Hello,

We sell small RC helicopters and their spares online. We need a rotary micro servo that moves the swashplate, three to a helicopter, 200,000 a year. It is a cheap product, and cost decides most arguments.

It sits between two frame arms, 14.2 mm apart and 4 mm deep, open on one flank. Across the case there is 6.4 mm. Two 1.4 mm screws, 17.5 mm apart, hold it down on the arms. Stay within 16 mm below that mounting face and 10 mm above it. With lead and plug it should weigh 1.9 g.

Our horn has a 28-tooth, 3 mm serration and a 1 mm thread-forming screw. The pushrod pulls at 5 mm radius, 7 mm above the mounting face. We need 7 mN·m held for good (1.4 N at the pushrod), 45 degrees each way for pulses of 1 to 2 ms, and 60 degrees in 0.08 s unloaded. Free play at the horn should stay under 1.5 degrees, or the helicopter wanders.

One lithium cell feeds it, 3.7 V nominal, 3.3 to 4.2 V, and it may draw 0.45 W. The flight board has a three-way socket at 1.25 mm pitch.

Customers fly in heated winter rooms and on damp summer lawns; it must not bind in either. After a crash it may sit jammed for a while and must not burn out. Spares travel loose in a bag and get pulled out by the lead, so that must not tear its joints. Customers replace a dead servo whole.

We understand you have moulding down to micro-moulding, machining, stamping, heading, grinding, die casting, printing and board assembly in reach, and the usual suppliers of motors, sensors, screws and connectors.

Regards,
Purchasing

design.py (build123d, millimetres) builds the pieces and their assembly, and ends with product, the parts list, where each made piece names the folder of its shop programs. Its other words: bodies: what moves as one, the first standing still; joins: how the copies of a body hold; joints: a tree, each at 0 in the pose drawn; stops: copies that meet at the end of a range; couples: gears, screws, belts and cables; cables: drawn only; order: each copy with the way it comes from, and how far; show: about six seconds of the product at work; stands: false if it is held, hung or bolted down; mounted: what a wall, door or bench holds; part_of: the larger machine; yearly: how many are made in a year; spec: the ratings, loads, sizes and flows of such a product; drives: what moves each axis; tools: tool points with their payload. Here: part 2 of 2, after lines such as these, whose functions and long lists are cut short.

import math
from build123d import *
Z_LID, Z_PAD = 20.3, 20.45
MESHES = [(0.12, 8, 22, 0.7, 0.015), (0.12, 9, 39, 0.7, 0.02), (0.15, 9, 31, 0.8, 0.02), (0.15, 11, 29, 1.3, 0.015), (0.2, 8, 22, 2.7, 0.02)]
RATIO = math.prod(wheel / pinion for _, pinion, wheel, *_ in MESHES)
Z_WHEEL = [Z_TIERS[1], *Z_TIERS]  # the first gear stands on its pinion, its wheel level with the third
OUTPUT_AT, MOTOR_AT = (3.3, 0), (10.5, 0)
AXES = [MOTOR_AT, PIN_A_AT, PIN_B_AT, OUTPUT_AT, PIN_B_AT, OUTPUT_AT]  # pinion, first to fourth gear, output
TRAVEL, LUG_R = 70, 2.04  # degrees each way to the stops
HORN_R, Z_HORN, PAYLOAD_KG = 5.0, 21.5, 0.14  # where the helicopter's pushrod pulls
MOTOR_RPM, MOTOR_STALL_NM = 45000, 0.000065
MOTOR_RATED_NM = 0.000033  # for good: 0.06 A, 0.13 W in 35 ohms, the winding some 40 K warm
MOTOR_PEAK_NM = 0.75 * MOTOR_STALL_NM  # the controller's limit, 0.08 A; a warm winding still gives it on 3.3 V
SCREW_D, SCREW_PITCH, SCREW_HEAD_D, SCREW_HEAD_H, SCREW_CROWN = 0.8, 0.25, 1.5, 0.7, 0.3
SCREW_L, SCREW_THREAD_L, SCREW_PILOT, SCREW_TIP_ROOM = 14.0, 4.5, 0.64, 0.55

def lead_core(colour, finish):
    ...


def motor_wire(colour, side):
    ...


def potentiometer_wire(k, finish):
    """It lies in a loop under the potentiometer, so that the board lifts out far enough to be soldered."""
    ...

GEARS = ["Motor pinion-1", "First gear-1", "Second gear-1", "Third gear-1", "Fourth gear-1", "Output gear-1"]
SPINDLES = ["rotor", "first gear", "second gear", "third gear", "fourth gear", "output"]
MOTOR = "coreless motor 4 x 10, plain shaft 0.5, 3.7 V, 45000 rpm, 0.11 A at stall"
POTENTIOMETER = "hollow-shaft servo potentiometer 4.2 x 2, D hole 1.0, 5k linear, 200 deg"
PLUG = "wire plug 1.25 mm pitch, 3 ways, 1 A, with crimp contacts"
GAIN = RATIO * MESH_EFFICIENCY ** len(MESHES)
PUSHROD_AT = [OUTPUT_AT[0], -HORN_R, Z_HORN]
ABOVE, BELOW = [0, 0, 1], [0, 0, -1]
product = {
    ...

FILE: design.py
    "pieces": {
        # The shells and the fourth gear are conditioned to room air before they are gauged and built in; their sizes hold in that state.
        "Top cover": {"folder": "top_cover", "material": "PA6", "finish": "black plastic"},
        "Middle case": {"folder": "middle_case", "material": "PA6", "finish": "black plastic"},
        "Bottom cover": {"folder": "bottom_cover", "material": "PA6", "finish": "black plastic"},
        "Motor pinion": {"folder": "motor_pinion", "material": "acetal (POM)", "finish": "white plastic"},
        "First gear": {"folder": "first_gear", "material": "acetal (POM)", "finish": "white plastic"},
        "Second gear": {"folder": "second_gear", "material": "acetal (POM)", "finish": "white plastic"},
        "Third gear": {"folder": "third_gear", "material": "acetal (POM)", "finish": "white plastic"},
        # Nylon between two acetal gears: this shop moulds no acetal pinion so long round a pin
        "Fourth gear": {"folder": "fourth_gear", "material": "PA6", "finish": "white plastic"},
        "Output gear": {"folder": "output_gear", "material": "acetal (POM)", "finish": "#f6f2e6 plastic"},
        "Short pin": {"folder": "short_pin", "material": "stainless spring steel 301", "finish": "stainless steel"},
        "Long pin": {"folder": "long_pin", "material": "stainless spring steel 301", "finish": "stainless steel"},
        "Potentiometer shaft": {"folder": "potentiometer_shaft", "material": "stainless steel 304", "finish": "stainless steel"},
        "Control board": {"folder": "control_board", "material": "FR4", "finish": "green plastic"},
        "Motor can": {"bought": MOTOR, "material": "steel, nickel plated", "finish": "nickel", "grams": 0.58},
        "Motor shaft": {"bought": MOTOR, "material": "stainless steel", "finish": "steel", "grams": 0.017},
        "Potentiometer body": {"bought": POTENTIOMETER, "material": "phenolic, carbon track, tinned brass", "finish": "black plastic", "grams": 0.1},
        "Potentiometer rotor": {"bought": POTENTIOMETER, "material": "acetal, bronze wiper", "finish": "white plastic", "grams": 0.02},
        "Case screw": {"bought": "thread-forming pan head screw 0.8 x 14, cross recess, nickel plated", "material": "steel", "finish": "nickel", "grams": 0.06,
                       "threads": [{"male": True, "d": SCREW_D, "pitch": -SCREW_PITCH, "from": [0, 0, SCREW_THREAD_L - SCREW_L], "to": [0, 0, -SCREW_L]}]},
        "Plug housing": {"bought": PLUG, "material": "nylon", "finish": "#faf6ec plastic", "grams": 0.035},
        "Plug contacts": {"bought": PLUG, "material": "phosphor bronze, tinned", "finish": "tin", "grams": 0.03},
    },
    "bodies": {
        "case": ["Middle case-1"],
        "rotor": ["Motor shaft-1", "Motor pinion-1"],
        **{SPINDLES[k]: [GEARS[k]] for k in range(1, 5)},
        "output": ["Output gear-1", "Potentiometer shaft-1", "Potentiometer rotor-1"],
    },
    "joins": [
        ["Motor can-1", "Middle case-1", "glue"],
        ["Potentiometer body-1", "Middle case-1", "glue"],
        ["Motor pinion-1", "Motor shaft-1", "press"],
        ["Short pin-1", "Middle case-1", "press"],
        ["Long pin-1", "Middle case-1", "press"],
        ["Potentiometer shaft-1", "Potentiometer rotor-1", "press"],
        ["Output gear-1", "Potentiometer shaft-1", "press"],
        ["Control board-1", "Middle case-1", "press"],
        ["Bottom cover-1", "Middle case-1", "snap"],  # it holds the cover until the screws are in
    ],
    "joints": [
        {"name": "output", "type": "hinge", "on": "case", "moves": "output", "at": [*OUTPUT_AT, Z_LID], "axis": ABOVE, "range": [-TRAVEL, TRAVEL]},
        *[{"name": SPINDLES[k], "type": "hinge", "on": "case", "moves": SPINDLES[k], "at": [*AXES[k], Z_WHEEL[max(k - 1, 0)]], "axis": ABOVE} for k in range(5)],
    ],
    "stops": [{"joint": "output", "at": side * TRAVEL, "between": ["Output gear-1", "Top cover-1"]} for side in (1, -1)],
    "couples": [{"follows": SPINDLES[k], "drive": SPINDLES[k + 1], "ratio": -MESHES[k][2] / MESHES[k][1], "between": GEARS[k:k + 2]} for k in reversed(range(5))],
    # 7.6 mN m for good against the pushrod's 6.9; 11 mN m at stall, on a full cell or an empty one; 60 degrees in 0.07 s
    "drives": [{"joint": "output", "by": ["Motor can-1", "Motor shaft-1"], "rated": round(MOTOR_RATED_NM * GAIN, 4), "peak": round(MOTOR_PEAK_NM * GAIN, 4),
                "speed": round(6 * MOTOR_RPM / RATIO), "brake": False}],
    # The horn belongs to the helicopter; its pushrod pulls along the case
    "tools": [{"on": "Output gear-1", "at": PUSHROD_AT, "payload_kg": PAYLOAD_KG}],
    # One rail: 3.7 V (3.3 to 4.2) from the flight board's lithium cell, 0.08 A at stall, on the red and brown cores to J1.
    # Pulse: orange core, J1 and R1 to the controller U1. Motor: the bridge Q1 to Q4 (1.7 A), black and white wires.
    # Potentiometer: across the rail, its wiper on U1's converter, three wires. No brake and no stop button.
    # U1 sets its duty by rail and speed so that the motor takes 0.08 A at most, and 0.06 A after a second's stall.
    # It stores the centre at the final test. The cell and its protection belong to the helicopter.
    "cables": [
        lead_core("orange", "#f5a51e plastic"),
        lead_core("red", "#e63a2a plastic"),
        lead_core("brown", "#96553f plastic"),
        motor_wire("black", -1),
        motor_wire("white", 1),
        *[potentiometer_wire(k, finish) for k, finish in enumerate(("black plastic", "white plastic", "red plastic"))],
    ],
    "order": [
        {"put": ["Middle case-1"]},
        {"put": ["Short pin-1", "Long pin-1"], "from": ABOVE, "travel": 8},
        {"group": "motor", "steps": [{"put": ["Motor can-1", "Motor shaft-1"]}, {"put": ["Motor pinion-1"], "from": ABOVE, "travel": 3}]},
        {"put": ["@motor"], "from": BELOW, "travel": 12},
        {"group": "sensor", "steps": [{"put": ["Potentiometer body-1", "Potentiometer rotor-1"]}, {"put": ["Potentiometer shaft-1"], "from": ABOVE, "travel": 3}]},
        {"put": ["@sensor"], "from": BELOW, "travel": 16},
        # Each gear is greased, and turned a little as it sinks into mesh
        *[{"put": [GEARS[k]], "from": ABOVE, "travel": 8} for k in (2, 1, 3, 4, 5)],
        {"put": ["Top cover-1"], "from": ABOVE, "travel": 11},
        # The board comes tested, its lead soldered on and the contacts crimped; it takes the five wires and is pushed between its pegs
        {"put": ["Control board-1"], "from": BELOW, "travel": 8},
        # The bare contacts pass through the window one by one, and the cover slides up the lead
        {"put": ["Bottom cover-1"], "from": BELOW, "travel": 9},
        {"put": ["Case screw-1"], "from": ABOVE, "travel": 18},
        {"put": ["Case screw-2"], "from": BELOW, "travel": 19},
        # The contacts click into the plug's housing last, and unlatch to free the cover; both go on in one step
        {"put": ["Plug housing-1", "Plug contacts-1"], "from": ABOVE, "travel": 22},
    ],
    "show": [
        {"move": {"output": 45}, "seconds": 1},
        {"move": {"output": -45}, "seconds": 1.4},
        {"move": {"output": 20}, "seconds": 0.8},
        {"move": {"output": -20}, "seconds": 0.6},
        {"move": {"output": 60}, "seconds": 1.2},
        {"move": {"output": 0}, "seconds": 1},
    ],
    "stands": False,
    "mounted": ["Top cover-1"],
    "spec": {"grams": 1.9, "volts": 3.7, "watts": 0.45,
             "loads": [{"joint": "output", "newton_metres": 0.007}, {"on": "Output gear-1", "newtons": round(9.81 * PAYLOAD_KG, 1), "way": [1, 0, 0], "at": PUSHROD_AT}]},
}
